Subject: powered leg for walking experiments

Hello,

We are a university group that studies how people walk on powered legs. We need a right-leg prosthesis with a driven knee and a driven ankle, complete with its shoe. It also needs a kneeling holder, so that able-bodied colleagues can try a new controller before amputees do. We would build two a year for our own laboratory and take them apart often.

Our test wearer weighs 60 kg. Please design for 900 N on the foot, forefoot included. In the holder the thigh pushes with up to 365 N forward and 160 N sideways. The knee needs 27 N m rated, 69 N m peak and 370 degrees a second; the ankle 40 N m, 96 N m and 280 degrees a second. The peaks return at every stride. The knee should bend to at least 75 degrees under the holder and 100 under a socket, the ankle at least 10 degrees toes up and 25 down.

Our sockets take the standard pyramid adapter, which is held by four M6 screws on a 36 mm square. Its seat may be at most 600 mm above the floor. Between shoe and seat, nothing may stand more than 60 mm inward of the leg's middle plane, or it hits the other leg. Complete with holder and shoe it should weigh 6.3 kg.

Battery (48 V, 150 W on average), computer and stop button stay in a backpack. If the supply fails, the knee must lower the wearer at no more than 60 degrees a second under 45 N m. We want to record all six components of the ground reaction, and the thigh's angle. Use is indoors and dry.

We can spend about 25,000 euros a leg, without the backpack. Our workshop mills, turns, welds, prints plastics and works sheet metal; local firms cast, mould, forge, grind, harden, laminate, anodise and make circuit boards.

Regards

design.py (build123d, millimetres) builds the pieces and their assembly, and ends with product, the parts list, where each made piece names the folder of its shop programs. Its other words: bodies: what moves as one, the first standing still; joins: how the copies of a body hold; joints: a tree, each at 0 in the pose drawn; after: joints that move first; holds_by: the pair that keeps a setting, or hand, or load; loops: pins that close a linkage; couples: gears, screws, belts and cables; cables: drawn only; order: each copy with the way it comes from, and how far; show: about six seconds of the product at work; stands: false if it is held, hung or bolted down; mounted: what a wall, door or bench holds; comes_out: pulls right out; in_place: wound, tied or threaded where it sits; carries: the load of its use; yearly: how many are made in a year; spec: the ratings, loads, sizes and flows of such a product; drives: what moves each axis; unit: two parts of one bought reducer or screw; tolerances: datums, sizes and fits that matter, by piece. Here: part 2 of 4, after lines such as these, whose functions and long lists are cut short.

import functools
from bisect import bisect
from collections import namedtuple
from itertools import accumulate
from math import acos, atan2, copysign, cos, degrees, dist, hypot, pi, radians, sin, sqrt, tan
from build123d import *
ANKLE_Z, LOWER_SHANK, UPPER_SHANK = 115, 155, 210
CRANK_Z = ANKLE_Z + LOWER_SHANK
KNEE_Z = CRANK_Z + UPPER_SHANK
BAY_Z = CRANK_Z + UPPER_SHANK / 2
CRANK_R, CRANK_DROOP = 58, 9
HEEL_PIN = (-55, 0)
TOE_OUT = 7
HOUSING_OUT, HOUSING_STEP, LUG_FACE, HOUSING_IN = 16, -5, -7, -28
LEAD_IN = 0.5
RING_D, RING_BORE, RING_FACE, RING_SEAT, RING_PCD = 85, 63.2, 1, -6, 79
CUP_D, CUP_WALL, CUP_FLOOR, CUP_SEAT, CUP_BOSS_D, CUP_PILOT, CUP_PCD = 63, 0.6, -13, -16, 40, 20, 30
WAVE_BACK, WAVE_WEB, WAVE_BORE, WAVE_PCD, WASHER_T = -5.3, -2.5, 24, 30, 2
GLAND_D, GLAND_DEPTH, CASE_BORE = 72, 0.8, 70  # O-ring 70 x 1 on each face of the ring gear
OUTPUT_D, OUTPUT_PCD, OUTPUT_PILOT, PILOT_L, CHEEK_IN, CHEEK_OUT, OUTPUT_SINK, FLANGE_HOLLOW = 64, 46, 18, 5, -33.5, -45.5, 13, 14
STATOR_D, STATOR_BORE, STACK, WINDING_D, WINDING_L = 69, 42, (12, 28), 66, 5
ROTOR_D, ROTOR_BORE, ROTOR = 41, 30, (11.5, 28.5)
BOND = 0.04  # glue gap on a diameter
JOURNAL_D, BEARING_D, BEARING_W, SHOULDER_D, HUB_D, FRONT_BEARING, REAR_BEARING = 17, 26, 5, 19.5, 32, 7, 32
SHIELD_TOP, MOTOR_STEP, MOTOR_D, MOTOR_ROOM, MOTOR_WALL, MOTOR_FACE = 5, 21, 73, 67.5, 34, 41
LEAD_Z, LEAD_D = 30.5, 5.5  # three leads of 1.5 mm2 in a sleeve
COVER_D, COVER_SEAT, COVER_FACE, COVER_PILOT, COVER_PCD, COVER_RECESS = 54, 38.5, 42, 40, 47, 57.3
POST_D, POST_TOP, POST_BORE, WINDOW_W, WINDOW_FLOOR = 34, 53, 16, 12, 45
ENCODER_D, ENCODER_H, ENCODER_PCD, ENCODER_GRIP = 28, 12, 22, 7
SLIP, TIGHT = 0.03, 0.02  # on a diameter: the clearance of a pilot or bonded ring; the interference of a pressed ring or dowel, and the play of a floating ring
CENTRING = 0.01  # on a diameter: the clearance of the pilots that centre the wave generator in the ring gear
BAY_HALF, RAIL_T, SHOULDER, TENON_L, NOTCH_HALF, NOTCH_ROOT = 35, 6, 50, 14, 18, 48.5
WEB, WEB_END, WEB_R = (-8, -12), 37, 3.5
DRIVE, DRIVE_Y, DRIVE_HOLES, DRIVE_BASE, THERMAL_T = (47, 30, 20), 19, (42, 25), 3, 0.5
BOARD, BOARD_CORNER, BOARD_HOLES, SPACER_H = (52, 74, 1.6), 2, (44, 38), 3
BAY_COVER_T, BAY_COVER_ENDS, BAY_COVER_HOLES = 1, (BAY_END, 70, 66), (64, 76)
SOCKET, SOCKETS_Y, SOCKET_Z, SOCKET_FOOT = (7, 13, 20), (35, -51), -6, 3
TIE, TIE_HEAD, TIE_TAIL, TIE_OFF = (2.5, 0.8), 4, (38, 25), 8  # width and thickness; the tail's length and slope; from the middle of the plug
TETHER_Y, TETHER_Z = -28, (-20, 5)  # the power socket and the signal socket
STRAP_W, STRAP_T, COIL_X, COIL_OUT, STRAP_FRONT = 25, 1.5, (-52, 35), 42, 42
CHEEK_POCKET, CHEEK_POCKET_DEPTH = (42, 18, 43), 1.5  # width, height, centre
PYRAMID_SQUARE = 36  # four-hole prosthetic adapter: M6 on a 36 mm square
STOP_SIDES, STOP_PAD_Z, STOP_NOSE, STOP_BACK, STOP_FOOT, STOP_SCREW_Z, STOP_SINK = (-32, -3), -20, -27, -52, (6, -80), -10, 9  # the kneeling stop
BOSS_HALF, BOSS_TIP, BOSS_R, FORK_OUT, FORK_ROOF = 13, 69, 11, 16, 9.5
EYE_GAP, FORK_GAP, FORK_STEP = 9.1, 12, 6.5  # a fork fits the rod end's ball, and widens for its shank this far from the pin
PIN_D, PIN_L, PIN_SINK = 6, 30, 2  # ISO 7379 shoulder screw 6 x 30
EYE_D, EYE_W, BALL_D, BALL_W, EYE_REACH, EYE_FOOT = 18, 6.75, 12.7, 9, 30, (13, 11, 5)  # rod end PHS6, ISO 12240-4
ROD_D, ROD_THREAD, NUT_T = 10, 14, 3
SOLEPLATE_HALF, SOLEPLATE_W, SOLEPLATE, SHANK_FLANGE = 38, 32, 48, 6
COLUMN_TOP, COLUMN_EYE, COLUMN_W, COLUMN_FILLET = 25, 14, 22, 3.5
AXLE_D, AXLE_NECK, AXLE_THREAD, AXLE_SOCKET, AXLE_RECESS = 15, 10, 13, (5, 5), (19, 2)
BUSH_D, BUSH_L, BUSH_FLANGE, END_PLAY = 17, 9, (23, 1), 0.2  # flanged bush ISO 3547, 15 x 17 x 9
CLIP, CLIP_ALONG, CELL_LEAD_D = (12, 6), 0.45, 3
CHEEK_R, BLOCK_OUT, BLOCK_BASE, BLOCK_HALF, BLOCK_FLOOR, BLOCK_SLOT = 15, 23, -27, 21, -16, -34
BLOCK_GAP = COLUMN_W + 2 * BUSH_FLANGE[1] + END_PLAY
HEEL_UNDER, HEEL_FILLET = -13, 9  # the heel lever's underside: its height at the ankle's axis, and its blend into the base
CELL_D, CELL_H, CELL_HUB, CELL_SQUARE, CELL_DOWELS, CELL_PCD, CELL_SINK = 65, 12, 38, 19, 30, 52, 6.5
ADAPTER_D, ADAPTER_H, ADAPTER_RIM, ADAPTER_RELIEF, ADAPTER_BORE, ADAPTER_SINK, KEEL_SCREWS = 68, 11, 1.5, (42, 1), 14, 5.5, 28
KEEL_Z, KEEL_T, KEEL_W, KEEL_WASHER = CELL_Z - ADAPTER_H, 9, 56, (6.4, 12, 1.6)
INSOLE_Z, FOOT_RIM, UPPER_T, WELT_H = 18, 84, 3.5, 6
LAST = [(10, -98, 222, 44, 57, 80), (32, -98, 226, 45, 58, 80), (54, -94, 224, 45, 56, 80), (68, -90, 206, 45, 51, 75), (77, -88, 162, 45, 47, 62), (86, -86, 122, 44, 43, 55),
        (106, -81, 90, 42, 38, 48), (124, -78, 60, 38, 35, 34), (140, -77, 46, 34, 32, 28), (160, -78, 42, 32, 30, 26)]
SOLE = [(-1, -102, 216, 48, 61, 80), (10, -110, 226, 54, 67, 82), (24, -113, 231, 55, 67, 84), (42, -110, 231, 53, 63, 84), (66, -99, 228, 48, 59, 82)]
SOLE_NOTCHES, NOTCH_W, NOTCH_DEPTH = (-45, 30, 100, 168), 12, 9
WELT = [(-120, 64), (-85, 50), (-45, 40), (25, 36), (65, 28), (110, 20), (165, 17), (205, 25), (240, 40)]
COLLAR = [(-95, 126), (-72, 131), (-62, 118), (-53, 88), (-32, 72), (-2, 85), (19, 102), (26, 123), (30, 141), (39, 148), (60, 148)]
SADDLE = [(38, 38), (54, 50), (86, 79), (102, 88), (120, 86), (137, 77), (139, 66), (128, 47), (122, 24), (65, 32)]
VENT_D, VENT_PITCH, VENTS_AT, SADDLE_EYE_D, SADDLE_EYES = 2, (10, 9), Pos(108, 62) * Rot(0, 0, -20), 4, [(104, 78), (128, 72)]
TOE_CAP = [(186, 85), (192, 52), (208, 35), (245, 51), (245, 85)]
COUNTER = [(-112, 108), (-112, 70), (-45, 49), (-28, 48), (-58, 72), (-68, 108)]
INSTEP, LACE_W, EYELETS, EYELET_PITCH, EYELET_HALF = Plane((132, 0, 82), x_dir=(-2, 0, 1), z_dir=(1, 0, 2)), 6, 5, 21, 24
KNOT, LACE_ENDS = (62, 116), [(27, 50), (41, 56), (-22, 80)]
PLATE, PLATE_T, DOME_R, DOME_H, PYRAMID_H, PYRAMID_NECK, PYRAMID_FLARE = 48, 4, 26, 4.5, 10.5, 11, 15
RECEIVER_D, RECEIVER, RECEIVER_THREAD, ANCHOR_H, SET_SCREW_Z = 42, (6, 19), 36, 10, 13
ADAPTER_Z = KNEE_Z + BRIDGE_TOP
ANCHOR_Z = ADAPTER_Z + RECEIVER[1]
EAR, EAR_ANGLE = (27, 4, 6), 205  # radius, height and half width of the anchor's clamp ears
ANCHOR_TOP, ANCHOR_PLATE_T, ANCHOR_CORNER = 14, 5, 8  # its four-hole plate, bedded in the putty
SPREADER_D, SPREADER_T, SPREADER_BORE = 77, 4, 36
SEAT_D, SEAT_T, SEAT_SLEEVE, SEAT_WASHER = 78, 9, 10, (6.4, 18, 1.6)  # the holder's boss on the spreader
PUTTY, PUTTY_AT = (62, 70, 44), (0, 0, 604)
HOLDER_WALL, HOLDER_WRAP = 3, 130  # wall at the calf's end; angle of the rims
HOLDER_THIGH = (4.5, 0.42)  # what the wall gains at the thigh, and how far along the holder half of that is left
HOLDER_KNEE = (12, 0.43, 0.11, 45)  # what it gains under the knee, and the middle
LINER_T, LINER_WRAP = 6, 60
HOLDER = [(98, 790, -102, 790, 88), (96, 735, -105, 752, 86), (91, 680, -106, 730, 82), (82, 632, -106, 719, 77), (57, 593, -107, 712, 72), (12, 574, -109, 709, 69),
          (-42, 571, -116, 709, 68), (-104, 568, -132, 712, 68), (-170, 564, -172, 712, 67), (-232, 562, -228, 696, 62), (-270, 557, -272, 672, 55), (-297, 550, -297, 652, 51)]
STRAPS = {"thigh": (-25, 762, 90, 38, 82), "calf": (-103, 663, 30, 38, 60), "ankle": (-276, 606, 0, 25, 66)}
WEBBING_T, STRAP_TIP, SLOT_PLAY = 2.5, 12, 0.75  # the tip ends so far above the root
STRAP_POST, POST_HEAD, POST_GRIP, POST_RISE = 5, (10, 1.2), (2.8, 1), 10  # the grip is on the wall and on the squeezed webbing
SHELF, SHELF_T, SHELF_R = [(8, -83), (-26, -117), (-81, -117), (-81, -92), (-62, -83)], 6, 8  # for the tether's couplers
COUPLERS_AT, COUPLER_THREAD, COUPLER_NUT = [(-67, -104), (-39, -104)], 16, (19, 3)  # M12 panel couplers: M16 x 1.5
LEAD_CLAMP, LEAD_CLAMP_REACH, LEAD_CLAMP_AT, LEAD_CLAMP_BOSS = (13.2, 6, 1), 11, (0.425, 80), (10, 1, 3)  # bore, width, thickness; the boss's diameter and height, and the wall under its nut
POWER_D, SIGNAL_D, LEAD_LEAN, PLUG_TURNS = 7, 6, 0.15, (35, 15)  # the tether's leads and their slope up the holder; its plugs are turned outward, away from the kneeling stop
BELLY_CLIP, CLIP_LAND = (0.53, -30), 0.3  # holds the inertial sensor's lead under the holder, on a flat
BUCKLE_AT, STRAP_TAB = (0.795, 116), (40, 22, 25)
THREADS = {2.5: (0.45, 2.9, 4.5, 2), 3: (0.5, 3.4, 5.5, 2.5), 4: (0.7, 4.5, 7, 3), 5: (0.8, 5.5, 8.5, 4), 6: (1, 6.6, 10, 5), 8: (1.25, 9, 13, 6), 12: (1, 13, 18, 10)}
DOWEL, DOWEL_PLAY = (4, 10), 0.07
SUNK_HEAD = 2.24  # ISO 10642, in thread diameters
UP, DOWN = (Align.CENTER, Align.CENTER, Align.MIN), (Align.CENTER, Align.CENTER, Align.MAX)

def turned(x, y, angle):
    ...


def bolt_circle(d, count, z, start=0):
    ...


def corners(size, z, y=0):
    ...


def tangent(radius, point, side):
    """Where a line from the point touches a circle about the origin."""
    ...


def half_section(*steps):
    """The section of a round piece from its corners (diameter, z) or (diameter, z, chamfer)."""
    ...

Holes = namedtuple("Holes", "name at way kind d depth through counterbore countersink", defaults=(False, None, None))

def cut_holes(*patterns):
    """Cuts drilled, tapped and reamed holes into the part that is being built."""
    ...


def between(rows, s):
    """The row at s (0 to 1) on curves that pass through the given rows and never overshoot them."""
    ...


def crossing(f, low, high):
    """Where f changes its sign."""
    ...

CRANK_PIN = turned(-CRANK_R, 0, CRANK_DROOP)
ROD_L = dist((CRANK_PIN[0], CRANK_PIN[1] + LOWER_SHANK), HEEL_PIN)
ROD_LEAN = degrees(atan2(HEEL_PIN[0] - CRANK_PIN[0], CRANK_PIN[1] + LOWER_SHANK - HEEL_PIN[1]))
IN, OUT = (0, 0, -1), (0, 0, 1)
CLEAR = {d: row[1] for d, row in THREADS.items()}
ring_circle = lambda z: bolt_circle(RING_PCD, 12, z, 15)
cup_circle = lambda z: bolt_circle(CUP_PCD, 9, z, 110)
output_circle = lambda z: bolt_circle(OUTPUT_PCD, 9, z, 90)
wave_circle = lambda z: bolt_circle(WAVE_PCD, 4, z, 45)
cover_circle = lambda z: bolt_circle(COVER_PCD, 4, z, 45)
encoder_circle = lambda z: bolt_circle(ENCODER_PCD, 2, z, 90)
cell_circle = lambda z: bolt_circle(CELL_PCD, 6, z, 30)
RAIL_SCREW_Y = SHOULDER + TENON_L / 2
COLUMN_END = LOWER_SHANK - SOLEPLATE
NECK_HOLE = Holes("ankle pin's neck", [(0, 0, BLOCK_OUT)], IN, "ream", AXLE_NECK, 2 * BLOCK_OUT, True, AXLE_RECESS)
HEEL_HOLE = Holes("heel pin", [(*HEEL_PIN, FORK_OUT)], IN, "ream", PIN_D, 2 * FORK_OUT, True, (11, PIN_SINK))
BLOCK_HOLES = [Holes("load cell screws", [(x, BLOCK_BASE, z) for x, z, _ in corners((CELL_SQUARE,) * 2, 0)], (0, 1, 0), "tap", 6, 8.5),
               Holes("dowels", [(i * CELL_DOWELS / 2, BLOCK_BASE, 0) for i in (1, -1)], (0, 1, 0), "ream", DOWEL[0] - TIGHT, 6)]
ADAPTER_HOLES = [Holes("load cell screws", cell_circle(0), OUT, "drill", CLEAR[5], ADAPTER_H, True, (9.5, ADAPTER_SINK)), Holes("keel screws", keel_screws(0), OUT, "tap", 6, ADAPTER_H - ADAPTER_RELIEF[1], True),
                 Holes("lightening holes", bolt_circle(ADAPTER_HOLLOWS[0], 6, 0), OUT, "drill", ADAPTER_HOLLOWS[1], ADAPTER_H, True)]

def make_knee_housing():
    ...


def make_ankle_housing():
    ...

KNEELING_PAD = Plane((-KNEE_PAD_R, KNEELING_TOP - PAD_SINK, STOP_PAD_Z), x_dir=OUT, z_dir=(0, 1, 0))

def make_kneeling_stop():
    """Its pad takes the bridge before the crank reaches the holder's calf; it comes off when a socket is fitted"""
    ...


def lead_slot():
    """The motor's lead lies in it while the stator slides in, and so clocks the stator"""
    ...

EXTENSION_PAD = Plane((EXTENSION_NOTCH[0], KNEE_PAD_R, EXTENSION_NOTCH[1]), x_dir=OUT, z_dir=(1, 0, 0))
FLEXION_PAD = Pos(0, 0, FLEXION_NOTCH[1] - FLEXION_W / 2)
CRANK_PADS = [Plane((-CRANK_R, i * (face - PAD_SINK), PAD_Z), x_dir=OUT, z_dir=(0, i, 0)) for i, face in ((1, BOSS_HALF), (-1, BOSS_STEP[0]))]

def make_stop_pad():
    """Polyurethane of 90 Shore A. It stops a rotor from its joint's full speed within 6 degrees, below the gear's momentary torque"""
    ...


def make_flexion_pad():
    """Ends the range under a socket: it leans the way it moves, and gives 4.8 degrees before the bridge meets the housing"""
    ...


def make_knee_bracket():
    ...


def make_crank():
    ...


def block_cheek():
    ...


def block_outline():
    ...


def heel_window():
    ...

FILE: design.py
def fork_slots():
    """The gaps for the shank's eye, the rod end's shank and its ball, seen from above, each with its floor."""
    with BuildSketch() as eye:
        RectangleRounded(-2 * BLOCK_SLOT, BLOCK_GAP, 5.5)
    slots = [(eye.sketch, BLOCK_FLOOR)]
    for gap, floor in ((FORK_GAP, HEEL_PIN[1] + FORK_STEP), (EYE_GAP, HEEL_UNDER)):
        with BuildSketch() as heel:
            with Locations((BLOCK_SLOT + gap / 2, 0)):
                Rectangle(-HEEL_PIN[0], gap, align=(Align.MAX, Align.CENTER))
        slots.append((heel.sketch, floor))
    return slots


def make_ankle_block():
    with BuildPart() as part:
        extrude(block_outline(), amount=FORK_OUT, both=True)
        extrude(block_cheek(), amount=BLOCK_OUT, both=True)
        for slot, floor in fork_slots():
            extrude(Plane((0, floor, 0), x_dir=(1, 0, 0), z_dir=(0, 1, 0)) * slot, amount=CHEEK_R - BLOCK_BASE, mode=Mode.SUBTRACT)
        extrude(heel_window(), amount=FORK_OUT, both=True, mode=Mode.SUBTRACT)
        mouth = BLOCK_OUT - AXLE_RECESS[1]
        revolve(half_section((0, 0), (AXLE_D, 0), (AXLE_D, mouth - LEAD_IN), (AXLE_D + 2 * LEAD_IN, mouth), (0, mouth)), Axis.Z, mode=Mode.SUBTRACT)
        cut_holes(NECK_HOLE, HEEL_HOLE, *BLOCK_HOLES)
    return part.part


AXLE_STEP, AXLE_RELIEF = 0.5 - BLOCK_OUT, (1.3, 0.6)


def make_ankle_pin():
    """The nut clamps the medial cheek against its shoulder and it floats in the lateral one, so the fork isn't squeezed"""
    d, neck, shoulder, step, (width, under) = AXLE_D - SLIP, AXLE_NECK - SLIP, -BLOCK_GAP / 2, AXLE_STEP, AXLE_RELIEF
    with BuildPart() as part:
        revolve(half_section((0, step - AXLE_THREAD), (8, step - AXLE_THREAD, 0.8), (8, step - 2), (6.2, step - 2), (6.2, step), (neck, step, LEAD_IN), (neck, shoulder - width), (neck - under, shoulder - width),
                             (neck - under, shoulder), (d, shoulder, LEAD_IN), (d, BLOCK_OUT, 0.5), (0, BLOCK_OUT)), Axis.Z)
        cut_holes(Holes("key", [(0, 0, BLOCK_OUT)], IN, "drill", AXLE_SOCKET[0], AXLE_SOCKET[1] + 2))
        with BuildSketch(Plane.XY.offset(BLOCK_OUT)):
            RegularPolygon(AXLE_SOCKET[0] / 2 + 0.03, 6, major_radius=False)
        extrude(amount=-AXLE_SOCKET[1], mode=Mode.SUBTRACT)
    return part.part


ROD_BODY = round(ROD_L - 2 * (EYE_REACH + NUT_T) - 5)
ROD_RELIEF = (4.6, 2)


def make_push_rod():
    half, (neck, relief) = ROD_BODY / 2, ROD_RELIEF
    end = [(ROD_D, half, 1), (neck, half), (neck, half + relief), (6, half + relief), (6, half + relief + ROD_THREAD, 0.7), (0, half + relief + ROD_THREAD)]
    with BuildPart() as part:
        revolve(half_section(*[(d, -z, *c) for d, z, *c in end[::-1]], *end), Axis.Z)
    return part.part


def make_foot_adapter():
    """Between the load cell's rim and the keel"""
    relief_d, relief = ADAPTER_RELIEF
    with BuildPart() as part:
        revolve(half_section((ADAPTER_BORE, 0, 0.3), (ADAPTER_D, 0, 0.5), (ADAPTER_D, ADAPTER_H + ADAPTER_RIM, 0.3), (CELL_D, ADAPTER_H + ADAPTER_RIM, 0.3), (CELL_D, ADAPTER_H), (relief_d, ADAPTER_H),
                             (relief_d, ADAPTER_H - relief), (ADAPTER_BORE, ADAPTER_H - relief, 0.3)), Axis.Z)
        cut_holes(*ADAPTER_HOLES)
    return part.part


# ================================================================ holder, drawn in the product's own frame
def on_holder(s, angle, off=0):
    """A point at s along the holder and at an angle round it from its closed side (positive is lateral), off its skin.

    Past 90 degrees the walls run on almost straight, so the rims stand 0.96 of the limb's width apart and it drops in."""
    ox, oz, ix, iz, half = between(HOLDER, s)
    reach, t = Vector(ox - ix, 0, oz - iz) / 2, radians(angle)
    side = sin(t) if cos(t) > 0 else copysign(sqrt(1 - cos(t) ** 6), sin(t))
    return Vector(ox + ix, 0, oz + iz) / 2 + reach.normalized() * (reach.length + off) * cos(t) - Vector(0, (half + off) * side, 0)


def holder_section(s, first, last, outer, inner=None):
    """A band round the holder between two angles and two faces, each given by how far it is off the skin; without inner, the whole room that the arc closes."""
    angles = [first + (last - first) * k / 24 for k in range(25)]
    arc = lambda face: Edge.make_spline([on_holder(s, a, face(s, a) if callable(face) else face) for a in angles], parameters=list(range(len(angles))))
    skin = arc(outer)
    if inner is None:
        return Face(Wire([skin, Edge.make_line(skin @ 1, skin @ 0)]))
    lining = arc(inner)
    return Face(Wire([skin, Edge.make_line(skin @ 1, lining @ 1), lining, Edge.make_line(lining @ 0, skin @ 0)]))


def holder_inside(s, angle):
    (thigh, fade), (knee, middle, half, wrap) = HOLDER_THIGH, HOLDER_KNEE
    return -HOLDER_WALL - thigh / (1 + (s / fade) ** 4) - knee / (1 + ((s - middle) / half) ** 4) / (1 + (angle / wrap) ** 4)


def holder_room(off):
    return Solid.make_loft([holder_section(k / 24, -HOLDER_WRAP, HOLDER_WRAP, off).outer_wire() for k in range(25)])


def holder_seat(s, angle, off=0):
    """A plane on the holder's skin, x along the leg."""
    here = on_holder(s, angle, off)
    along, around = on_holder(s + 0.005, angle, off) - here, on_holder(s, angle + 0.5, off) - here
    normal = along.cross(around).normalized()
    return Plane(here, x_dir=along, z_dir=normal * (1 if normal.dot(on_holder(s, angle, off + 1) - here) > 0 else -1))


def strap_spot(which, across, up):
    """How far along and round the holder a place on a strap's lateral side lies; across runs from -1 to 1."""
    x, z, lean, width, _ = STRAPS[which]
    spot = Vector(x, z) + Vector(turned(across * width / 2, up, lean))

    def section(s):
        ox, oz, ix, iz, _ = between(HOLDER, s)
        return Vector(ox - ix, oz - iz) / 2, spot - Vector(ox + ix, oz + iz) / 2

    s = crossing(lambda s: Vector.cross(*section(s)).Z, 0, 1)
    reach, off = section(s)
    return s, degrees(acos(max(reach.dot(off) / reach.length**2, -1)))


def strap_point(which, across, up, y):
    x, z, lean, width, _ = STRAPS[which]
    u, v = turned(across * width / 2, up, lean)
    return Vector(x + u, y, z + v)


def strap_wall(which, across, up, off, inside=False):
    """A point off the medial wall's outer or inner face; the lateral wall is its mirror image."""
    s, angle = strap_spot(which, across, up)
    return strap_point(which, across, up, -on_holder(s, angle).Y + off + holder_inside(s, angle) * inside)


def strap_rim(which, across):
    return crossing(lambda up: strap_spot(which, across, up)[1] - HOLDER_WRAP, 0, 0.75 * STRAPS[which][4])


def strap_face(which, across, lateral, medial, inside=False):
    """A line from the root over the limb to the slot, so far off the two walls."""
    rim, crown = strap_rim(which, across), STRAPS[which][4] + lateral
    first, second = ([strap_wall(which, across, rim * k / 3, *off) for k in range(4)] for off in ((lateral,), (medial, inside)))
    arch = [strap_point(which, across, rim + (crown - rim) * rise, y) for rise, y in ((0.7, -0.68 * first[-1].Y), (1, 0), (0.7, 0.68 * second[-1].Y))]
    return Edge.make_spline([Vector(p.X, -p.Y, p.Z) for p in first] + arch + second[::-1])


def band(*lines):
    """The face that these lines and the straights between their ends close."""
    return Face(Wire([*lines, *(Edge.make_line(a @ 1, b @ 0) for a, b in zip(lines, lines[1:] + lines[:1]))]))


def strap_slot(which):
    """In the medial wall, opposite the root"""
    x, z, lean, width, _ = STRAPS[which]
    with BuildSketch(Plane.XZ) as outline:
        with Locations(Pos(x, z) * Rot(0, 0, lean) * Pos(0, WEBBING_T / 2)):
            RectangleRounded(width + 2 * SLOT_PLAY, WEBBING_T + 2 * SLOT_PLAY, SLOT_PLAY)
    return outline.sketch


ANCHOR = Pos(0, 0, ANCHOR_Z) * Rot(0, 0, EAR_ANGLE)
SPREADER = ANCHOR * Pos(0, 0, ANCHOR_TOP)
HOLDER_SEAT = SPREADER * Pos(0, 0, SPREADER_T)
SEAT_SCREWS = [HOLDER_SEAT * Pos(p) for p in corners((PYRAMID_SQUARE,) * 2, 0)]
STRAP_POSTS = {which: [holder_seat(*strap_spot(which, across, POST_RISE)).location for across in (-0.5, 0.5)] for which in STRAPS}
SHELF_Z = HOLDER[0][1] - SHELF_T
COUPLER, SIGNAL_COUPLER = (Pos(x, y, SHELF_Z) for x, y in COUPLERS_AT)
HOLDER_CLIP = holder_seat(*BELLY_CLIP, CLIP_LAND).location * Rot(0, 0, 90)
CLAMP_SEAT = holder_seat(*LEAD_CLAMP_AT)
HOLDER_CLAMP = Plane(CLAMP_SEAT.origin, x_dir=Vector(-LEAD_LEAN, 0, 1).cross(CLAMP_SEAT.z_dir), z_dir=CLAMP_SEAT.z_dir).location


def make_holder():
    with BuildPart() as boss:
        with Locations(HOLDER_SEAT):
            Cylinder(SEAT_D / 2, SEAT_D / 2, align=UP)
        add(holder_room(-HOLDER_WALL), mode=Mode.SUBTRACT)
    with BuildPart() as part:
        loft([holder_section(k / 24, -HOLDER_WRAP, HOLDER_WRAP, 0, holder_inside) for k in range(25)])
        add(boss.part)
        with Locations(HOLDER_SEAT):
            Cylinder(SEAT_D / 2, SEAT_T, align=DOWN, mode=Mode.SUBTRACT)
        with Locations(*[at * Pos(0, 0, SEAT_T) for at in SEAT_SCREWS]):
            Cylinder(SEAT_SLEEVE / 2 + 0.3, 2 * SEAT_T + 2, mode=Mode.SUBTRACT)
            Cylinder(SEAT_WASHER[1] / 2 + 0.5, SEAT_D / 2, align=UP, mode=Mode.SUBTRACT)
        with Locations(*[at * Pos(0, 0, -POST_GRIP[0]) for posts in STRAP_POSTS.values() for at in posts]):
            Cylinder(STRAP_POST / 2 + 0.3, 4 * POST_GRIP[0], mode=Mode.SUBTRACT)
            Cylinder(POST_HEAD[0] / 2 + 0.5, 3 * POST_GRIP[0], align=DOWN, mode=Mode.SUBTRACT)
        for which in STRAPS:
            extrude(strap_slot(which), amount=100, dir=(0, 1, 0), mode=Mode.SUBTRACT)
        with BuildSketch(Plane.XY.offset(SHELF_Z)) as shelf:
            Polygon(*SHELF[::-1], align=None)
            fillet(shelf.vertices().group_by(Axis.Y)[0], SHELF_R)
            with Locations(*COUPLERS_AT):
                Circle(COUPLER_THREAD / 2 + 0.2, mode=Mode.SUBTRACT)
        extrude(amount=SHELF_T)
        with Locations(HOLDER_CLIP):
            Box(CLIP[0] + 1, CLIP[0] + 1, HOLDER_WALL, align=DOWN)
        d, high, wall = LEAD_CLAMP_BOSS
        with Locations(HOLDER_CLAMP):
            Cylinder(d / 2, 2 * high)
            Cylinder(CLEAR[3] / 2, d, mode=Mode.SUBTRACT)
        with BuildSketch(Plane(HOLDER_CLAMP).offset(-wall)):
            RegularPolygon(2.9, 6, major_radius=False)
        extrude(amount=-d, mode=Mode.SUBTRACT)
    return part.part


def make_spreader():
    """Widens the anchor's plate to the holder's whole seat"""
    with BuildPart() as part:
        with BuildSketch():
            Circle(SPREADER_D / 2)
            Circle(SPREADER_BORE / 2, mode=Mode.SUBTRACT)
            with Locations(*corners((PYRAMID_SQUARE,) * 2, 0)):
                Circle(CLEAR[6] / 2, mode=Mode.SUBTRACT)
        extrude(amount=SPREADER_T)
    return part.part


def make_liner():
    """Pads the knee and the top of the shin, which bear the weight, and covers the anchor's screws"""
    with BuildPart() as part:
        loft([holder_section(k / 24, -LINER_WRAP, LINER_WRAP, holder_inside, lambda s, a: holder_inside(s, a) - LINER_T) for k in range(7, 15)])
    return part.part


def make_holder_strap(which):
    """Posted to the lateral wall, it runs over the limb, out through the medial slot and back, and closes on itself all the way to its tip.

    Each layer carries a quarter of the load, 100 N at the thigh under 69 N m, on a lap that holds 600 N; 50 mm more girth leave over half of that lap."""
    (x, z, lean, width, crown), (d, high), squeezed = STRAPS[which], POST_HEAD, POST_GRIP[1]
    faces = lambda across: (strap_face(which, across, 0, -WEBBING_T, True), strap_face(which, across, 2 * WEBBING_T, WEBBING_T))

    def eye(across):
        rim = strap_rim(which, across)
        inner, outer = (Edge.make_spline([strap_wall(which, across, WEBBING_T + (rim + 1 - WEBBING_T) * k / 3, *off) for k in range(4)]) for off in ((-0.4, True), (0.1,)))
        return band(inner, outer.reversed())

    with BuildPart() as bare:
        loft([band(strap_face(which, across, WEBBING_T, 0), strap_face(which, across, 3 * WEBBING_T, 2 * WEBBING_T).reversed()) for across in (-1.05, 0, 1.05)])
        with BuildSketch(Plane.XZ):
            with Locations(Pos(x, z) * Rot(0, 0, lean) * Pos(0, STRAP_TIP + width / 2)):
                Rectangle(2 * width, 2 * crown, align=(Align.CENTER, Align.MAX))
                Circle(width / 2 + 0.5, mode=Mode.SUBTRACT)
        extrude(amount=100, mode=Mode.INTERSECT)
    with BuildPart() as part:
        loft([band(inner, outer.reversed()) for inner, outer in map(faces, (-1, 0, 1))])
        loft([eye(across) for across in (-1.05, 0, 1.05)], mode=Mode.SUBTRACT)
        add(bare.part, mode=Mode.SUBTRACT)
        with Locations(*[at * Pos(0, 0, squeezed) for at in STRAP_POSTS[which]]):
            Cylinder(STRAP_POST / 2, WEBBING_T, align=DOWN, mode=Mode.SUBTRACT)
            Cylinder(d / 2, WEBBING_T - squeezed + 0.8, align=UP, mode=Mode.SUBTRACT)
    return part.part


def make_strap_post():
    """The barrel of a binding post; its head sinks into the strap's root, under the tip"""
    (head, high), (wall, webbing) = POST_HEAD, POST_GRIP
    return make_ring((0, webbing + high), (head, webbing + high, 0.8), (head, webbing), (STRAP_POST, webbing), (STRAP_POST, 0.3 - wall), (4, 0.3 - wall), (4, webbing + 0.2), (0, webbing + 0.2))


def make_strap_screw():
    head, high = POST_HEAD
    return make_screw([(0, -3.5), (4, -3.5, 0.4), (4, 0), (head, 0), (head, high, 0.8), (0, high)], 2.5, high, 2)


def make_strap_tab():
    with BuildPart() as part:
        with BuildSketch():
            SlotOverall(*STRAP_TAB[:2], rotation=STRAP_TAB[2])
        extrude(amount=2.5)
    return part.part


def anchor_plate():
    with BuildSketch(Plane.XY.offset(ANCHOR_TOP - ANCHOR_PLATE_T)) as outline:
        RectangleRounded(PLATE, PLATE, ANCHOR_CORNER)
    return outline.sketch

def make_putty():
    """Beds and fairs the bolted joint between anchor and holder."""
    with BuildPart() as ball:
        Sphere(1, rotation=(0, 0, 90))
    with BuildPart() as part:
        add(Pos(PUTTY_AT) * ball.part.transform_geometry(Matrix([[PUTTY[0], 0, 0, 0], [0, PUTTY[1], 0, 0], [0, 0, PUTTY[2], 0], [0, 0, 0, 1]])))
        add(holder_room(0.05), mode=Mode.SUBTRACT)
        with Locations(SPREADER):
            Cylinder(SEAT_D / 2 + 0.05, SEAT_D / 2, align=UP, mode=Mode.SUBTRACT)
            Cylinder(RECEIVER_D / 2, ANCHOR_TOP, align=DOWN, mode=Mode.SUBTRACT)
        extrude(ANCHOR * anchor_plate(), amount=ANCHOR_PLATE_T + 1, dir=OUT, mode=Mode.SUBTRACT)
        with Locations(*SEAT_SCREWS):
            Cylinder(3, SPREADER_T + ANCHOR_PLATE_T + 1.5, align=DOWN, mode=Mode.SUBTRACT)
        with Locations(ANCHOR * Pos(EAR[0], 0, 0)):
            Box(16, 2 * PUTTY[0], 2 * ANCHOR_H, mode=Mode.SUBTRACT)
    return part.part


def make_pyramid():
    """Four-hole pyramid adapter."""
    top = PLATE_T + DOME_H
    with BuildPart() as part:
        with Locations((0, 0, top - DOME_R + 1)):
            Sphere(DOME_R)
        split(bisect_by=Plane.XY.offset(PLATE_T))
        with BuildSketch():
            RectangleRounded(PLATE + 2, PLATE + 2, 6)
        extrude(amount=PLATE_T)
        with BuildSketch(Plane.XY.offset(top - 1)):
            Rectangle(PYRAMID_NECK, PYRAMID_NECK)
        extrude(amount=PYRAMID_H + 1, taper=-PYRAMID_FLARE)
        with Locations(*corners((PYRAMID_SQUARE,) * 2, PLATE_T)):
            Cone(3.3, 6.72, 3.42, align=DOWN, mode=Mode.SUBTRACT)
            Cylinder(3.3, PLATE_T, align=DOWN, mode=Mode.SUBTRACT)
    return part.part


SET_SCREW_L = 12
SET_SCREWS = [Rot(0, 0, a) * Pos(PYRAMID_NECK / 2 + (SET_SCREW_Z + 2 - PLATE_T - DOME_H) * tan(radians(PYRAMID_FLARE)), 0, SET_SCREW_Z + 1) * Rot(0, 90 + PYRAMID_FLARE, 0) * Pos(0, 0, SET_SCREW_L) for a in (0, 90, 180, 270)]


def make_receiver():
    """Pyramid receiver: four M8 set screws, M36 x 1.5 spigot."""
    low, high = RECEIVER
    with BuildPart() as part:
        revolve(half_section((24, low - 1), (RECEIVER_D, low - 1, 1), (RECEIVER_D, high, 0.5), (RECEIVER_THREAD, high), (RECEIVER_THREAD, high + ANCHOR_H - 1, 0.8), (24, high + ANCHOR_H - 1)), Axis.Z)
        with Locations((0, 0, PLATE_T + DOME_H - DOME_R + 1)):
            Sphere(DOME_R, mode=Mode.SUBTRACT)
        with Locations(*SET_SCREWS):
            Cylinder(4, 2 * SET_SCREW_L, mode=Mode.SUBTRACT)
    return part.part


CLAMP_SCREW_AT = Pos(EAR[0], -EAR[2], EAR[1]) * Rot(90, 0, 0)


def make_anchor():
    """Four-hole socket adapter, M6 on a 36 mm square, with a slit M36 x 1.5 ring and a clamp screw that sets the leg's rotation."""
    under = ANCHOR_TOP - ANCHOR_PLATE_T
    with BuildPart() as part:
        with Locations((EAR[0] - 4, 0, 0)):
            Box(18, 2 * EAR[2], 2 * EAR[1], align=UP)
        fillet(part.edges().filter_by(Axis.Y).group_by(Axis.X)[-1], 3.5)
        Cylinder(RECEIVER_D / 2, under, align=UP)
        with Locations((EAR[0], 0, 0)):
            Box(2 * EAR[0], 1, under, align=UP, mode=Mode.SUBTRACT)
        with Locations((EAR[0], 0, under)):
            Box(2 * EAR[0], PLATE, under - 2 * EAR[1], align=DOWN, mode=Mode.SUBTRACT)
        extrude(anchor_plate(), amount=ANCHOR_PLATE_T, dir=OUT)
        Cylinder(RECEIVER_THREAD / 2, ANCHOR_TOP, align=UP, mode=Mode.SUBTRACT)
        cut_holes(Holes("holder screws", corners((PYRAMID_SQUARE,) * 2, ANCHOR_TOP), IN, "tap", 6, ANCHOR_PLATE_T, True))
        with Locations(CLAMP_SCREW_AT):
            Cylinder(2.5, 2 * EAR[2], align=DOWN, mode=Mode.SUBTRACT)
            Cylinder(CLEAR[5] / 2, EAR[2], align=DOWN, mode=Mode.SUBTRACT)
    return part.part


# ================================================================ foot and shoe, x along the foot
def footprint(z, heel, toe, heel_half, ball_half, nose, notch=0):
    """A foot's outline in plan, as evenly spaced points."""
    side = [(heel + heel_half * (1 - cos(t)), heel_half * sin(t)) for t in (k * pi / 60 for k in range(30))]
    side += [(heel + heel_half + (toe - nose - heel - heel_half) * t, heel_half + (ball_half - heel_half) * t * t * (3 - 2 * t)) for t in (k / 60 for k in range(60))]
    side += [(toe - nose + nose * sin(t), ball_half * cos(t)) for t in (k * pi / 60 for k in range(31))]
    side = [Vector(x, y - notch * sum(1 / (1 + ((x - n) / NOTCH_W) ** 4) for n in SOLE_NOTCHES) * y / ball_half, z) for x, y in side]
    run, count = [0, *accumulate((b - a).length for a, b in zip(side, side[1:]))], 40
    spots = [(min(bisect(run, s := run[-1] * k / count) - 1, len(side) - 2), s) for k in range(count + 1)]
    half = [side[i] + (side[i + 1] - side[i]) * ((s - run[i]) / (run[i + 1] - run[i])) for i, s in spots]
    return half[::-1] + [Vector(p.X, -p.Y, z) for p in half[1:-1]]


def plan_face(points):
    return Face(Wire([Edge.make_spline(points, periodic=True, parameters=list(range(len(points) + 1)))]))


def last_points(s, off):
    z, heel, toe, heel_half, ball_half, nose = between(LAST, s)
    a, b = between(LAST, max(s - 0.02, 0)), between(LAST, min(s + 0.02, 1))
    instep = min(hypot(1, (b[2] - a[2]) / (b[0] - a[0])), 4)
    return footprint(z, heel - off, toe + off * instep, heel_half + off, ball_half + off, nose + off)


@functools.cache
def last(off):
    """The shoe's last, grown or shrunk."""
    return Solid.make_loft([plan_face(last_points(k / 17, off)[::2]).outer_wire() for k in range(18)])


def side_cut(points, to):
    """All that lies between a smooth line in side view and the height to."""
    line = Edge.make_spline([(x, -80, z) for x, z in points])
    ends = [line @ 1, Vector(points[-1][0], -80, to), Vector(points[0][0], -80, to), line @ 0]
    return Solid.extrude(Face(Wire([line, *(Edge.make_line(a, b) for a, b in zip(ends, ends[1:]))])), (0, 160, 0))


def make_shoe_sole():
    rows = [between(SOLE, k / 7) for k in range(8)]
    with BuildPart() as rim:
        loft([plan_face(footprint(z, heel + 5, toe - 2, a - 4, b - 4, nose)[::2]) for z, heel, toe, a, b, nose in [(6, *SOLE[2][1:]), SOLE[3], (76, *SOLE[4][1:])]])
        add(side_cut([(x, z + WELT_H) for x, z in WELT], 100), mode=Mode.SUBTRACT)
        add(side_cut([(x, z - 5) for x, z in WELT], -10), mode=Mode.SUBTRACT)
    with BuildPart() as part:
        loft([plan_face(footprint(*row, NOTCH_DEPTH * max(1 - row[0] / 34, 0))) for row in rows])
        add(side_cut(WELT, 100), mode=Mode.SUBTRACT)
        add(rim.part)
        with BuildSketch(Plane.XZ):
            with BuildLine():
                TangentArc((-75, 0), (-125, 12), tangent=(-1, 0))
                TangentArc((150, 0), (240, 18), tangent=(1, 0))
                Line((-75, 0), (150, 0))
                Polyline((-125, 12), (-125, -10), (240, -10), (240, 18))
            make_face()
        extrude(amount=80, both=True, mode=Mode.SUBTRACT)
        add(last(0).split(Plane.XY.offset(INSOLE_Z - UPPER_T)), mode=Mode.SUBTRACT)
    return part.part


def make_shoe_upper():
    with BuildPart() as overlays:
        with BuildSketch(Plane.XZ):
            Polygon(*SADDLE, align=None)
        extrude(amount=80, both=True)
        Box(400, 2 * EYELET_HALF + 2 * LACE_W, 300, mode=Mode.SUBTRACT)
        with BuildSketch(Plane.XZ):
            for panel in (TOE_CAP, COUNTER):
                Polygon(*panel, align=None)
        extrude(amount=80, both=True)
        add(last(1.5), mode=Mode.INTERSECT)
    with BuildPart() as part:
        add(last(0).split(Plane.XY.offset(INSOLE_Z - UPPER_T)))
        add(overlays.part)
        add(last(-UPPER_T).split(Plane.XY.offset(INSOLE_Z)), mode=Mode.SUBTRACT)
        add(side_cut(COLLAR, 180), mode=Mode.SUBTRACT)
        with BuildSketch(Plane.XZ):
            with Locations(VENTS_AT), GridLocations(*VENT_PITCH, 3, 3):
                Circle(VENT_D / 2)
            with Locations(*SADDLE_EYES):
                Circle(SADDLE_EYE_D / 2)
        extrude(amount=80, both=True, mode=Mode.SUBTRACT)
    return part.part


def make_shoe_lace():
    with BuildPart() as part:
        with BuildSketch(INSTEP):
            Rectangle(LACE_W, 2 * EYELET_HALF)
            with Locations(*[((k + 0.5) * EYELET_PITCH, 0) for k in range(EYELETS - 1)]):
                for hand in (1, -1):
                    SlotCenterToCenter(hypot(EYELET_PITCH, 2 * EYELET_HALF), LACE_W, rotation=hand * degrees(atan2(2 * EYELET_HALF, EYELET_PITCH)))
        extrude(amount=22, both=True)
        with BuildSketch(Plane.XZ):
            for tip in LACE_ENDS:
                SlotArc(Edge.make_line(KNOT, tip), LACE_W - 1)
        extrude(amount=80)
        add(last(3), mode=Mode.INTERSECT)
        add(last(0), mode=Mode.SUBTRACT)
    return part.part


KEEL_HEEL, KEEL_TOE, KEEL_UNDER = -72, 185, INSOLE_Z + 8


def make_foot_keel():
    """Carbon toe spring and heel spring of a low-profile foot"""
    with BuildPart() as part:
        with BuildSketch(Plane.XZ):
            with BuildLine():
                Polyline((35, KEEL_Z), (-35, KEEL_Z), (-35, KEEL_Z - KEEL_T), (33, KEEL_Z - KEEL_T))
                Spline((33, KEEL_Z - KEEL_T), (115, KEEL_UNDER + 5), tangents=((1, 0), (1, -0.2)))
                Polyline((115, KEEL_UNDER + 5), (KEEL_HEEL, KEEL_UNDER + 5), (KEEL_HEEL, KEEL_UNDER), (KEEL_TOE, KEEL_UNDER), (KEEL_TOE, KEEL_UNDER + 4))
                Spline((35, KEEL_Z), (120, KEEL_UNDER + 12), (KEEL_TOE, KEEL_UNDER + 4), tangents=((1, 0), (1, 0)))
            make_face()
        extrude(amount=KEEL_W / 2, both=True)
        with Locations(*bolt_circle(KEEL_SCREWS, 2, 0)):
            Cylinder(CLEAR[6] / 2, KEEL_Z, align=UP, mode=Mode.SUBTRACT)
            Cylinder(7, KEEL_Z - KEEL_T, align=UP, mode=Mode.SUBTRACT)
    return part.part


def make_foot_shell():
    with BuildPart() as part:
        add(last(-UPPER_T - 0.5).split(Plane.XY.offset(INSOLE_Z)))
        split(bisect_by=Plane.XY.offset(FOOT_RIM), keep=Keep.BOTTOM)
        with BuildSketch(Plane.XZ):
            Polygon((KEEL_HEEL, KEEL_UNDER), (KEEL_TOE, KEEL_UNDER), (KEEL_TOE, KEEL_UNDER + 6), (120, KEEL_UNDER + 14), (55, KEEL_Z + 1), (-40, KEEL_Z + 1), (KEEL_HEEL, KEEL_UNDER + 8), align=None)
        extrude(amount=KEEL_W / 2, both=True, mode=Mode.SUBTRACT)
        with BuildSketch(Plane.XY.offset(KEEL_Z - 1)):
            with Locations((-14, 0)):
                SlotCenterToCenter(28, ADAPTER_D + 2)
        extrude(amount=FOOT_RIM, mode=Mode.SUBTRACT)
        with Locations(*bolt_circle(KEEL_SCREWS, 2, 0)):
            Cylinder(7, KEEL_UNDER, align=UP, mode=Mode.SUBTRACT)
    return part.part


# ================================================================ bought units
def make_ring(*steps):
    """A bought part that is round, from the corners of its section."""
    with BuildPart() as part:
        revolve(half_section(*steps), Axis.Z)
    return part.part


def make_tube(bore, d, low, high):
    return make_ring((bore, low), (d, low), (d, high), (bore, high))


def make_inner_ring(bore, d, width):
    return make_ring((bore, 0, 0.3), (d, 0), (d, width), (bore, width, 0.3))


def make_outer_ring(bore, d, width):
    return make_ring((bore, 0), (d, 0, 0.3), (d, width, 0.3), (bore, width))


def make_rotor_bearing(ring):
    groove = lambda d, play: [(d, 1.5 - play), (d - 1, 1.5 - play), (d - 1, 3.5 + play), (d, 3.5 + play)]
    if ring == "inner":
        return make_ring((JOURNAL_D, 0, 0.3), (19.9, 0), *groove(19.9, 0.01), (19.9, BEARING_W), (JOURNAL_D, BEARING_W, 0.3))
    return make_ring((BEARING_D, 0, 0.3), (20, 0), *groove(20, 0), (20, BEARING_W), (BEARING_D, BEARING_W, 0.3))


def make_ankle_bush():
    """Body weight, the rod's pull and a tilt of 27 N m press it with 30 MPa, of the 140 that its lining bears"""
    (flange, t), d = BUSH_FLANGE, BUSH_D + 2 * TIGHT
    return make_ring((AXLE_D, t - BUSH_L), (d, t - BUSH_L, 0.4), (d, 0), (flange, 0), (flange, t), (AXLE_D, t, 0.8))


def make_o_ring(bore, cord):
    with BuildPart() as part:
        Torus((bore + cord) / 2, cord / 2)
    return part.part


def make_circular_spline():
    with BuildPart() as part:
        revolve(half_section((RING_BORE, RING_SEAT), (RING_D - CENTRING, RING_SEAT, 0.3), (RING_D - CENTRING, RING_FACE, 0.3), (RING_BORE, RING_FACE)), Axis.Z)
        with Locations(*ring_circle(RING_SEAT)):
            Cylinder(CLEAR[3] / 2, RING_FACE - RING_SEAT, align=UP, mode=Mode.SUBTRACT)
    return part.part


def make_flexspline():
    bore, back = CUP_D - 2 * CUP_WALL, CUP_FLOOR - CUP_WALL
    with BuildPart() as part:
        revolve(half_section((CUP_PILOT, CUP_SEAT, 0.3), (CUP_BOSS_D, CUP_SEAT), (CUP_BOSS_D, back), (CUP_D, back, 0.8), (CUP_D, RING_FACE), (bore, RING_FACE), (bore, CUP_FLOOR, 0.5), (CUP_PILOT, CUP_FLOOR)), Axis.Z)
        with Locations(*cup_circle(CUP_SEAT)):
            Cylinder(CLEAR[5] / 2, CUP_FLOOR - CUP_SEAT, align=UP, mode=Mode.SUBTRACT)
    return part.part


def make_wave_generator():
    d = CUP_D - 2 * CUP_WALL - 0.1
    with BuildPart() as part:
        revolve(half_section((WAVE_BORE, WAVE_WEB, 0.3), (44, WAVE_WEB), (45, WAVE_BACK), (d, WAVE_BACK, 0.3), (d, RING_FACE, 0.3), (WAVE_BORE, RING_FACE, 0.3)), Axis.Z)
        cut_holes(Holes("cam screws", wave_circle(WAVE_WEB), OUT, "tap", 3, RING_FACE - WAVE_WEB, True))
    return part.part


def make_stator():
    low, high = STACK
    return make_ring((STATOR_BORE, low), (STATOR_BORE + 2, low), (STATOR_BORE + 2, low - WINDING_L, 1), (WINDING_D, low - WINDING_L, 1), (WINDING_D, low), (STATOR_D - BOND, low), (STATOR_D - BOND, high, 0.3),
                     (WINDING_D, high), (WINDING_D, high + WINDING_L, 1), (STATOR_BORE + 2, high + WINDING_L, 1), (STATOR_BORE + 2, high), (STATOR_BORE, high))


def make_rotor():
    return make_inner_ring(ROTOR_BORE, ROTOR_D, ROTOR[1] - ROTOR[0])


def make_encoder():
    top = POST_TOP + ENCODER_H
    with BuildPart() as part:
        revolve(half_section((0, POST_TOP - 1.5), (POST_BORE - 0.05, POST_TOP - 1.5, 0.3), (POST_BORE - 0.05, POST_TOP), (ENCODER_D, POST_TOP), (ENCODER_D, top, 1), (0, top)), Axis.Z)
        with Locations(*encoder_circle(top)):
            CounterBoreHole(CLEAR[2.5] / 2, 2.4, ENCODER_H - ENCODER_GRIP, ENCODER_H)
    return part.part


def make_lead_bush():
    """Silicone that sets round the lead, grips it and closes its slot"""
    with BuildPart() as part:
        extrude(Pos(0, 0, MOTOR_STEP - 2) * lead_slot(), amount=MOTOR_WALL - MOTOR_STEP + 2, dir=OUT)
        Cylinder(STATOR_D / 2, MOTOR_FACE, align=UP, mode=Mode.SUBTRACT)
        with Locations(Pos(0, 0, LEAD_Z) * Rot(90, 0, 0)):
            Cylinder(LEAD_D / 2, RING_D, mode=Mode.SUBTRACT)
    return part.part


def make_servo_drive():
    """Heat sink, two boards with the power stage between them, terminals and sockets."""
    length, width, height = DRIVE
    with BuildPart() as part:
        Box(length, width, DRIVE_BASE, align=UP)
        Box(length - 14, width - 3, height - 6, align=UP)
        with Locations((0, 0, 7), (0, 0, height - 7)):
            Box(length - 11, width, 1.5, align=UP)
        with Locations((12, 0, 0)):
            Box(8, width - 4, height, align=UP)
        with Locations((-12, 7, 0), (-12, -7, 0), (-1, 9, 0), (-1, -9, 0)):
            Box(7, 8, height - 1, align=UP)
        with Locations(*corners(DRIVE_HOLES, DRIVE_BASE)):
            Hole(CLEAR[2.5] / 2, DRIVE_BASE)
    return part.part


def ribbed_block():
    """Adds the body of a three-way motor connector to the part that is being built."""
    deep, high, wide = SOCKET
    with Locations((SOCKET_FOOT + deep / 2, 0, 0)):
        Box(deep, high, wide)
    with Locations(*[(SOCKET_FOOT + deep, i * high / 6, 0) for i in (1, -1)]):
        Box(2, 1.2, wide, mode=Mode.SUBTRACT)


def make_motor_socket():
    with BuildPart() as part:
        ribbed_block()
        with Locations((SOCKET_FOOT / 2, 0, 0)):
            Box(SOCKET_FOOT, SOCKET[1], 11)
        with Locations((SOCKET_FOOT + SOCKET[0] / 2, SOCKET[1] / 2, 0)):
            Box(4, 6, 16, mode=Mode.SUBTRACT)
        with Locations(Pos(SOCKET_FOOT + SOCKET[0], 0, 0) * Rot(0, 90, 0)):
            CounterBoreHole(CLEAR[3] / 2, 3, 5, SOCKET_FOOT + SOCKET[0])
    return part.part


def make_motor_plug():
    with BuildPart() as part:
        ribbed_block()
        with Locations((SOCKET_FOOT + SOCKET[0] / 2, -SOCKET[1] / 2, 0)):
            Box(4.04, 6, 16.04)
    return part.part


def make_cable_tie():
    """Round the knee's motor plug and its socket, with its tail left on."""
    (width, thick), (tail, slope), (deep, high, _) = TIE, TIE_TAIL, SOCKET
    head = (SOCKET_FOOT + deep + TIE_HEAD / 2, high / 4)
    with BuildPart() as part:
        with BuildSketch():
            with Locations((SOCKET_FOOT + deep / 2, high / 2)):
                RectangleRounded(deep + 2 * thick, 2 * (high + thick), thick)
                Rectangle(deep, 2 * high, mode=Mode.SUBTRACT)
            with Locations(Pos(head) * Rot(0, 0, slope)):
                Rectangle(tail, thick, align=(Align.MIN, Align.CENTER))
        extrude(amount=width / 2, both=True)
        with Locations(head):
            Box(TIE_HEAD, TIE_HEAD, TIE_HEAD)
    return part.part


def make_tether_socket():
    return make_ring((0, -RAIL_T), (12, -RAIL_T, 0.6), (12, 0), (15, 0), (15, 3, 0.4), (10, 3), (10, -3), (0, -3))


def make_tether_plug():
    with BuildPart() as part:
        revolve(half_section((0, -3), (10, -3, 0.4), (10, 3), (15, 3, 0.4), (15, 18, 2), (0, 18)), Axis.Z)
        with Locations(Pos(0, 0, 11) * Rot(-90, 0, 0)):
            Cone(6, 5, 16, align=UP)
    return part.part


def make_tether_coupler():
    """Its hexagon bears on the shelf from below."""
    (flats, high), top = COUPLER_NUT, SHELF_T + 7
    with BuildPart() as part:
        revolve(half_section((0, -16), (11, -16), (15, -10), (15, 0), (COUPLER_THREAD, 0), (COUPLER_THREAD, top, 0.8), (12, top), (12, 3), (0, 3)), Axis.Z)
        with BuildSketch():
            RegularPolygon(flats / 2, 6, major_radius=False)
        extrude(amount=-high)
    return part.part


def make_lead_clamp():
    """A P-clip; its screw is at the origin, and its leads run along y."""
    bore, width, thick = LEAD_CLAMP
    with BuildPart() as part:
        with BuildSketch():
            Circle(width / 2)
            Rectangle(LEAD_CLAMP_REACH, width, align=(Align.MAX, Align.CENTER))
            Circle(3.2 / 2, mode=Mode.SUBTRACT)
        extrude(amount=thick)
        with Locations(Pos(-LEAD_CLAMP_REACH, 0, bore / 2 + thick) * Rot(90, 0, 0)):
            Cylinder(bore / 2 + thick - 0.1, width)
            Cylinder(bore / 2 + 0.05, width, mode=Mode.SUBTRACT)
    return part.part


def make_inertial_sensor():
    with BuildPart() as part:
        with BuildSketch():
            RectangleRounded(38, 15, 3)
        extrude(amount=4.5)
        Box(23, 15, 9, align=UP)
        with Locations((15, 0, 4.5), (-15, 0, 4.5)):
            Hole(CLEAR[2.5] / 2, 4.5)
    return part.part


def make_bay_strap():
    medial = -HOUSING_IN + BAY_COVER_T
    with BuildSketch() as loop:
        Polygon((STRAP_FRONT, -HOUSING_OUT), (STRAP_FRONT, medial - 5), (BAY_HALF, medial), (-BAY_HALF, medial), (COIL_X[0] + 2, medial - 4), (COIL_X[0], medial - 8),
                (COIL_X[0], -COIL_OUT + 6), (COIL_X[0] + 6, -COIL_OUT),
                (COIL_X[1] - 6, -COIL_OUT), (COIL_X[1], -COIL_OUT + 6), align=None)
    with BuildPart() as part:
        with BuildSketch():
            add(loop.sketch)
            offset(amount=STRAP_T)
            add(loop.sketch, mode=Mode.SUBTRACT)
        extrude(amount=STRAP_W / 2, both=True)
    return part.part


def make_load_cell():
    """Six-axis load cell: the hub on top, the rim below."""
    with BuildPart() as part:
        revolve(half_section((0, 0.5), (CELL_HUB + 4, 0.5), (CELL_HUB + 4, 0), (CELL_D - 0.04, 0, 0.3), (CELL_D - 0.04, CELL_H - 1, 0.5), (CELL_HUB, CELL_H - 1), (CELL_HUB, CELL_H), (0, CELL_H)), Axis.Z)
        cut_holes(Holes("hub", corners((CELL_SQUARE,) * 2, 0), OUT, "drill", CLEAR[6], CELL_H, True, (10.5, CELL_SINK)), Holes("rim", cell_circle(0), OUT, "tap", 5, CELL_H, True),
                  Holes("dowels", bolt_circle(CELL_DOWELS, 2, CELL_H), IN, "drill", DOWEL[0] + DOWEL_PLAY, 5, True))
    return part.part


def make_rod_end():
    """Its shank points to -y."""
    foot_d, flats, foot = EYE_FOOT
    with BuildPart() as part:
        with BuildSketch():
            Circle(EYE_D / 2)
            with Locations((0, -EYE_D / 2)):
                Rectangle(ROD_D - 1, EYE_D)
        extrude(amount=EYE_W / 2, both=True)
        with BuildSketch(Plane.XZ.offset(EYE_REACH)):
            Circle(foot_d / 2)
            Rectangle(foot_d, flats, mode=Mode.INTERSECT)
        extrude(amount=-foot)
        with Locations(Pos(0, -EYE_REACH, 0) * Rot(-90, 0, 0)):
            Cylinder(ROD_D / 2, EYE_REACH - 11, align=UP)
            Cylinder(3, ROD_THREAD, align=UP, mode=Mode.SUBTRACT)
        Sphere(BALL_D / 2 + 0.02, mode=Mode.SUBTRACT)
    return part.part


def make_rod_ball():
    with BuildPart() as part:
        Sphere(BALL_D / 2)
        Cylinder(EYE_D, BALL_W, mode=Mode.INTERSECT)
        Cylinder(PIN_D / 2, BALL_W, mode=Mode.SUBTRACT)
    return part.part


def make_cable_clip():
    """Its cable runs along x."""
    base, high = CLIP
    with BuildPart() as part:
        Box(base, base, 1.2, align=UP)
        Box(base / 2, high, high, align=UP)
        with Locations(Pos(0, 0, high / 2) * Rot(0, 90, 0)):
            Cylinder(CELL_LEAD_D / 2, base, mode=Mode.SUBTRACT)
        with Locations((0, 0, high / 2)):
            Box(base, 0.7 * CELL_LEAD_D, high, align=UP, mode=Mode.SUBTRACT)
    return part.part


# ================================================================ standard parts
def make_screw(steps, key, top, depth):
    with BuildPart() as part:
        revolve(half_section(*steps), Axis.Z)
        with BuildSketch(Plane.XY.offset(top)):
            RegularPolygon(key / 2, 6, major_radius=False)
        extrude(amount=-depth, mode=Mode.SUBTRACT)
    return part.part


def make_cap_screw(d, length):
    _, _, head, key = THREADS[d]
    return make_screw([(0, -length), (d, -length, 0.12 * d), (d, 0), (head, 0), (head, d, 0.1 * d), (0, d)], key, d, 0.55 * d)


def make_button_screw(d, length):
    head, high = (10.5 if d == 6 else 1.9 * d), 0.55 * d
    with BuildPart() as part:
        with BuildSketch(Plane.XZ):
            with BuildLine():
                Polyline((0.2 * head, high), (0, high), (0, -length), (0.38 * d, -length), (d / 2, 0.12 * d - length), (d / 2, 0), (head / 2, 0), (head / 2, 0.15 * high))
                RadiusArc((0.2 * head, high), (head / 2, 0.15 * high), 0.55 * head)
            make_face()
        revolve(axis=Axis.Z)
        with BuildSketch(Plane.XY.offset(high)):
            RegularPolygon(0.31 * d, 6, major_radius=False)
        extrude(amount=-0.6 * high, mode=Mode.SUBTRACT)
    return part.part


def make_countersunk_screw(d, length):
    return make_screw([(0, -length), (d, -length, 0.1 * d), (d, -0.62 * d), (SUNK_HEAD * d, 0), (0, 0)], 2 * d / 3, 0, 0.44 * d)


def make_set_screw(d, length):
    return make_screw([(0, -length), (d, -length, 0.6), (d, 0), (0, 0)], d / 2, 0, 4.7)


def make_shoulder_screw():
    return make_screw([(0, -PIN_L - 9.5), (5, -PIN_L - 9.5, 0.6), (5, -PIN_L), (PIN_D - 0.02, -PIN_L, 0.3), (PIN_D - 0.02, 0), (10, 0), (10, 4.5, 0.5), (0, 4.5)], 3, 4.5, 2.5)


def make_nut(d, flats, high, total=None):
    with BuildPart() as part:
        with BuildSketch():
            RegularPolygon(flats / 2, 6, major_radius=False)
        extrude(amount=high)
        revolve(half_section((d, 0), (1.16 * flats, 0, 0.08 * flats), (1.16 * flats, high, 0.08 * flats), (d, high)), Axis.Z, mode=Mode.INTERSECT)
        if total:
            revolve(half_section((d, high), (0.94 * flats, high), (0.94 * flats, total, 0.07 * flats), (d, total)), Axis.Z)
    return part.part


def make_dowel():
    d, length = DOWEL
    return make_ring((0, 0), (d, 0, 0.4), (d, length, 0.4), (0, length))


# ================================================================ places
SIDE = Location(Plane.XZ)
FLIP = Rot(180, 0, 0)
KNEE, ACTUATOR, ANKLE, BAY = (Pos(0, 0, z) * SIDE for z in (KNEE_Z, CRANK_Z, ANKLE_Z, BAY_Z))
CRANK = ACTUATOR * Rot(0, 0, CRANK_DROOP)
CASES, MOTORS, OUTPUTS = (KNEE, ACTUATOR), (KNEE, ACTUATOR * Rot(0, 0, 180)), (KNEE, CRANK)
PINS = (ACTUATOR * Pos(CRANK_PIN), ANKLE * Pos(HEEL_PIN))
ROD_ENDS = (PINS[0] * Rot(0, 0, ROD_LEAN), PINS[1] * Rot(0, 0, 180 + ROD_LEAN))
AXLE_SIDES = (ANKLE, ANKLE * FLIP)
TOP, FOOT = Pos(0, 0, ADAPTER_Z), Rot(0, 0, -TOE_OUT)
DRIVES = [BAY * Pos(0, y, WEB[0]) for y in (DRIVE_Y, -DRIVE_Y)]
SOCKETS = [BAY * Pos(BAY_HALF, y, SOCKET_Z) for y in SOCKETS_Y]
BOARD_AT = BAY * Pos(0, 0, WEB[1] - SPACER_H) * Rot(0, 180, 0)
TETHER, SIGNAL = (BAY * Pos(-BAY_HALF, TETHER_Y, z) * Rot(0, -90, 0) * Rot(0, 0, -turn) for z, turn in zip(TETHER_Z, PLUG_TURNS))
STOP_SCREW = KNEE * Pos(STOP_BACK + STOP_SINK, -RAIL_SCREW_Y, STOP_SCREW_Z) * Rot(0, -90, 0)
PAD_SEATS = [KNEE * EXTENSION_PAD.location, *[CRANK * seat.location for seat in CRANK_PADS], KNEE * KNEELING_PAD.location]
SENSOR = KNEE * Pos(0, CHEEK_POCKET[2], CHEEK_OUT + CHEEK_POCKET_DEPTH) * FLIP
COLUMN_BACK = Edge.make_line(tangent(COLUMN_EYE, (-COLUMN_TOP, COLUMN_END - SHANK_FLANGE), 1), (-COLUMN_TOP, COLUMN_END - SHANK_FLANGE))
CLIP_AT = ANKLE * Plane(COLUMN_BACK @ CLIP_ALONG, x_dir=COLUMN_BACK % 0, z_dir=Vector(OUT).cross(COLUMN_BACK % 0)).location
CLAMPED_SCREW = cover_circle(COVER_FACE)[2]  # the knee cover's lower rear screw holds the tether, 32 mm from the axis
LEAD_CLAMPS = (KNEE * Pos(CLAMPED_SCREW), HOLDER_CLAMP * Pos(0, 0, LEAD_CLAMP_BOSS[1]))
POSTS = [at for posts in STRAP_POSTS.values() for at in posts]


def on(frames, part, z=0):
    return [frame * Pos(0, 0, z) * part for frame in frames]


def screws(frames, points, way, part):
    """A screw at each point of each frame, driven along way."""
    return [frame * Plane(point, z_dir=-Vector(way)).location * part for frame in frames for point in points]


if __name__ == "__main__":
    m25x8, m3x10, m5x14, m3_button, dowel = make_cap_screw(2.5, 8), make_cap_screw(3, 10), make_cap_screw(5, 14), make_button_screw(3, 10), make_dowel()
    m5_button, rotor_inner, rotor_outer = make_button_screw(5, 16), make_rotor_bearing("inner"), make_rotor_bearing("outer")
    gear_seal, rod_nut = make_o_ring(GLAND_D - 2, 1), make_nut(6, 10, NUT_T)
    assembly = Compound(children=[
        Pos() * make_holder(),  # Holder-1
        Pos() * make_liner(),  # Liner-1
        Pos() * make_holder_strap("thigh"),  # Thigh strap-1
        Pos() * make_holder_strap("calf"),  # Calf strap-1
        Pos() * make_holder_strap("ankle"),  # Ankle strap-1
        *on(POSTS, make_strap_post()),  # Strap post

        *on([at * FLIP for at in POSTS], make_strap_screw(), POST_GRIP[0]),  # Strap screw
        holder_seat(*BUCKLE_AT, -0.5).location * make_strap_tab(),  # Strap tab-1
        COUPLER * make_tether_coupler(),  # Tether coupler-1
        SIGNAL_COUPLER * make_tether_coupler(),  # Signal coupler-1
        *on([COUPLER, SIGNAL_COUPLER], make_nut(COUPLER_THREAD, *COUPLER_NUT), SHELF_T),  # Coupler nut
        *on(LEAD_CLAMPS, make_lead_clamp()),  # Lead clamp
        LEAD_CLAMPS[1] * Pos(0, 0, LEAD_CLAMP[2]) * make_button_screw(3, 8),  # Lead clamp screw-1
        HOLDER_CLAMP * FLIP * Pos(0, 0, LEAD_CLAMP_BOSS[2]) * make_nut(3, 5.5, 2.4),  # Lead clamp nut-1
        SPREADER * make_spreader(),  # Spreader-1
        *on(SEAT_SCREWS, make_tube(SEAT_WASHER[0], SEAT_SLEEVE, 0, SEAT_T)),  # Holder sleeve
        *on(SEAT_SCREWS, make_tube(*SEAT_WASHER[:2], 0, SEAT_WASHER[2]), SEAT_T),  # Holder washer
        *on(SEAT_SCREWS, make_button_screw(6, 20), SEAT_T + SEAT_WASHER[2]),  # Holder screw
        Pos() * make_putty(),  # Putty-1
        ANCHOR * make_anchor(),  # Anchor-1
        ANCHOR * CLAMP_SCREW_AT * make_cap_screw(5, 12),  # Anchor screw-1
        TOP * make_receiver(),  # Receiver-1
        *on([TOP * at for at in SET_SCREWS], make_set_screw(8, SET_SCREW_L)),  # Set screw
        TOP * make_pyramid(),  # Pyramid-1
        *screws([TOP], corners((PYRAMID_SQUARE,) * 2, PLATE_T), IN, make_countersunk_screw(6, 14)),  # Pyramid screw
        KNEE * make_knee_bracket(),  # Knee bracket-1
        SENSOR * make_inertial_sensor(),  # Inertial sensor-1
        *screws([SENSOR], [(15, 0, 4.5), (-15, 0, 4.5)], IN, m25x8),  # Sensor screw
        KNEE * make_knee_housing(),  # Knee housing-1
        KNEE * make_kneeling_stop(),  # Kneeling stop-1
        STOP_SCREW * make_cap_screw(6, 25),  # Stop screw-1
        ACTUATOR * make_ankle_housing(),  # Ankle housing-1
        CRANK * make_crank(),  # Crank-1
        *on(PAD_SEATS, make_stop_pad()),  # Stop pad
        KNEE * FLEXION_PAD * make_flexion_pad(),  # Flexion pad-1
        *screws(OUTPUTS, output_circle(CHEEK_OUT + OUTPUT_SINK), OUT, m5x14),  # Output screw
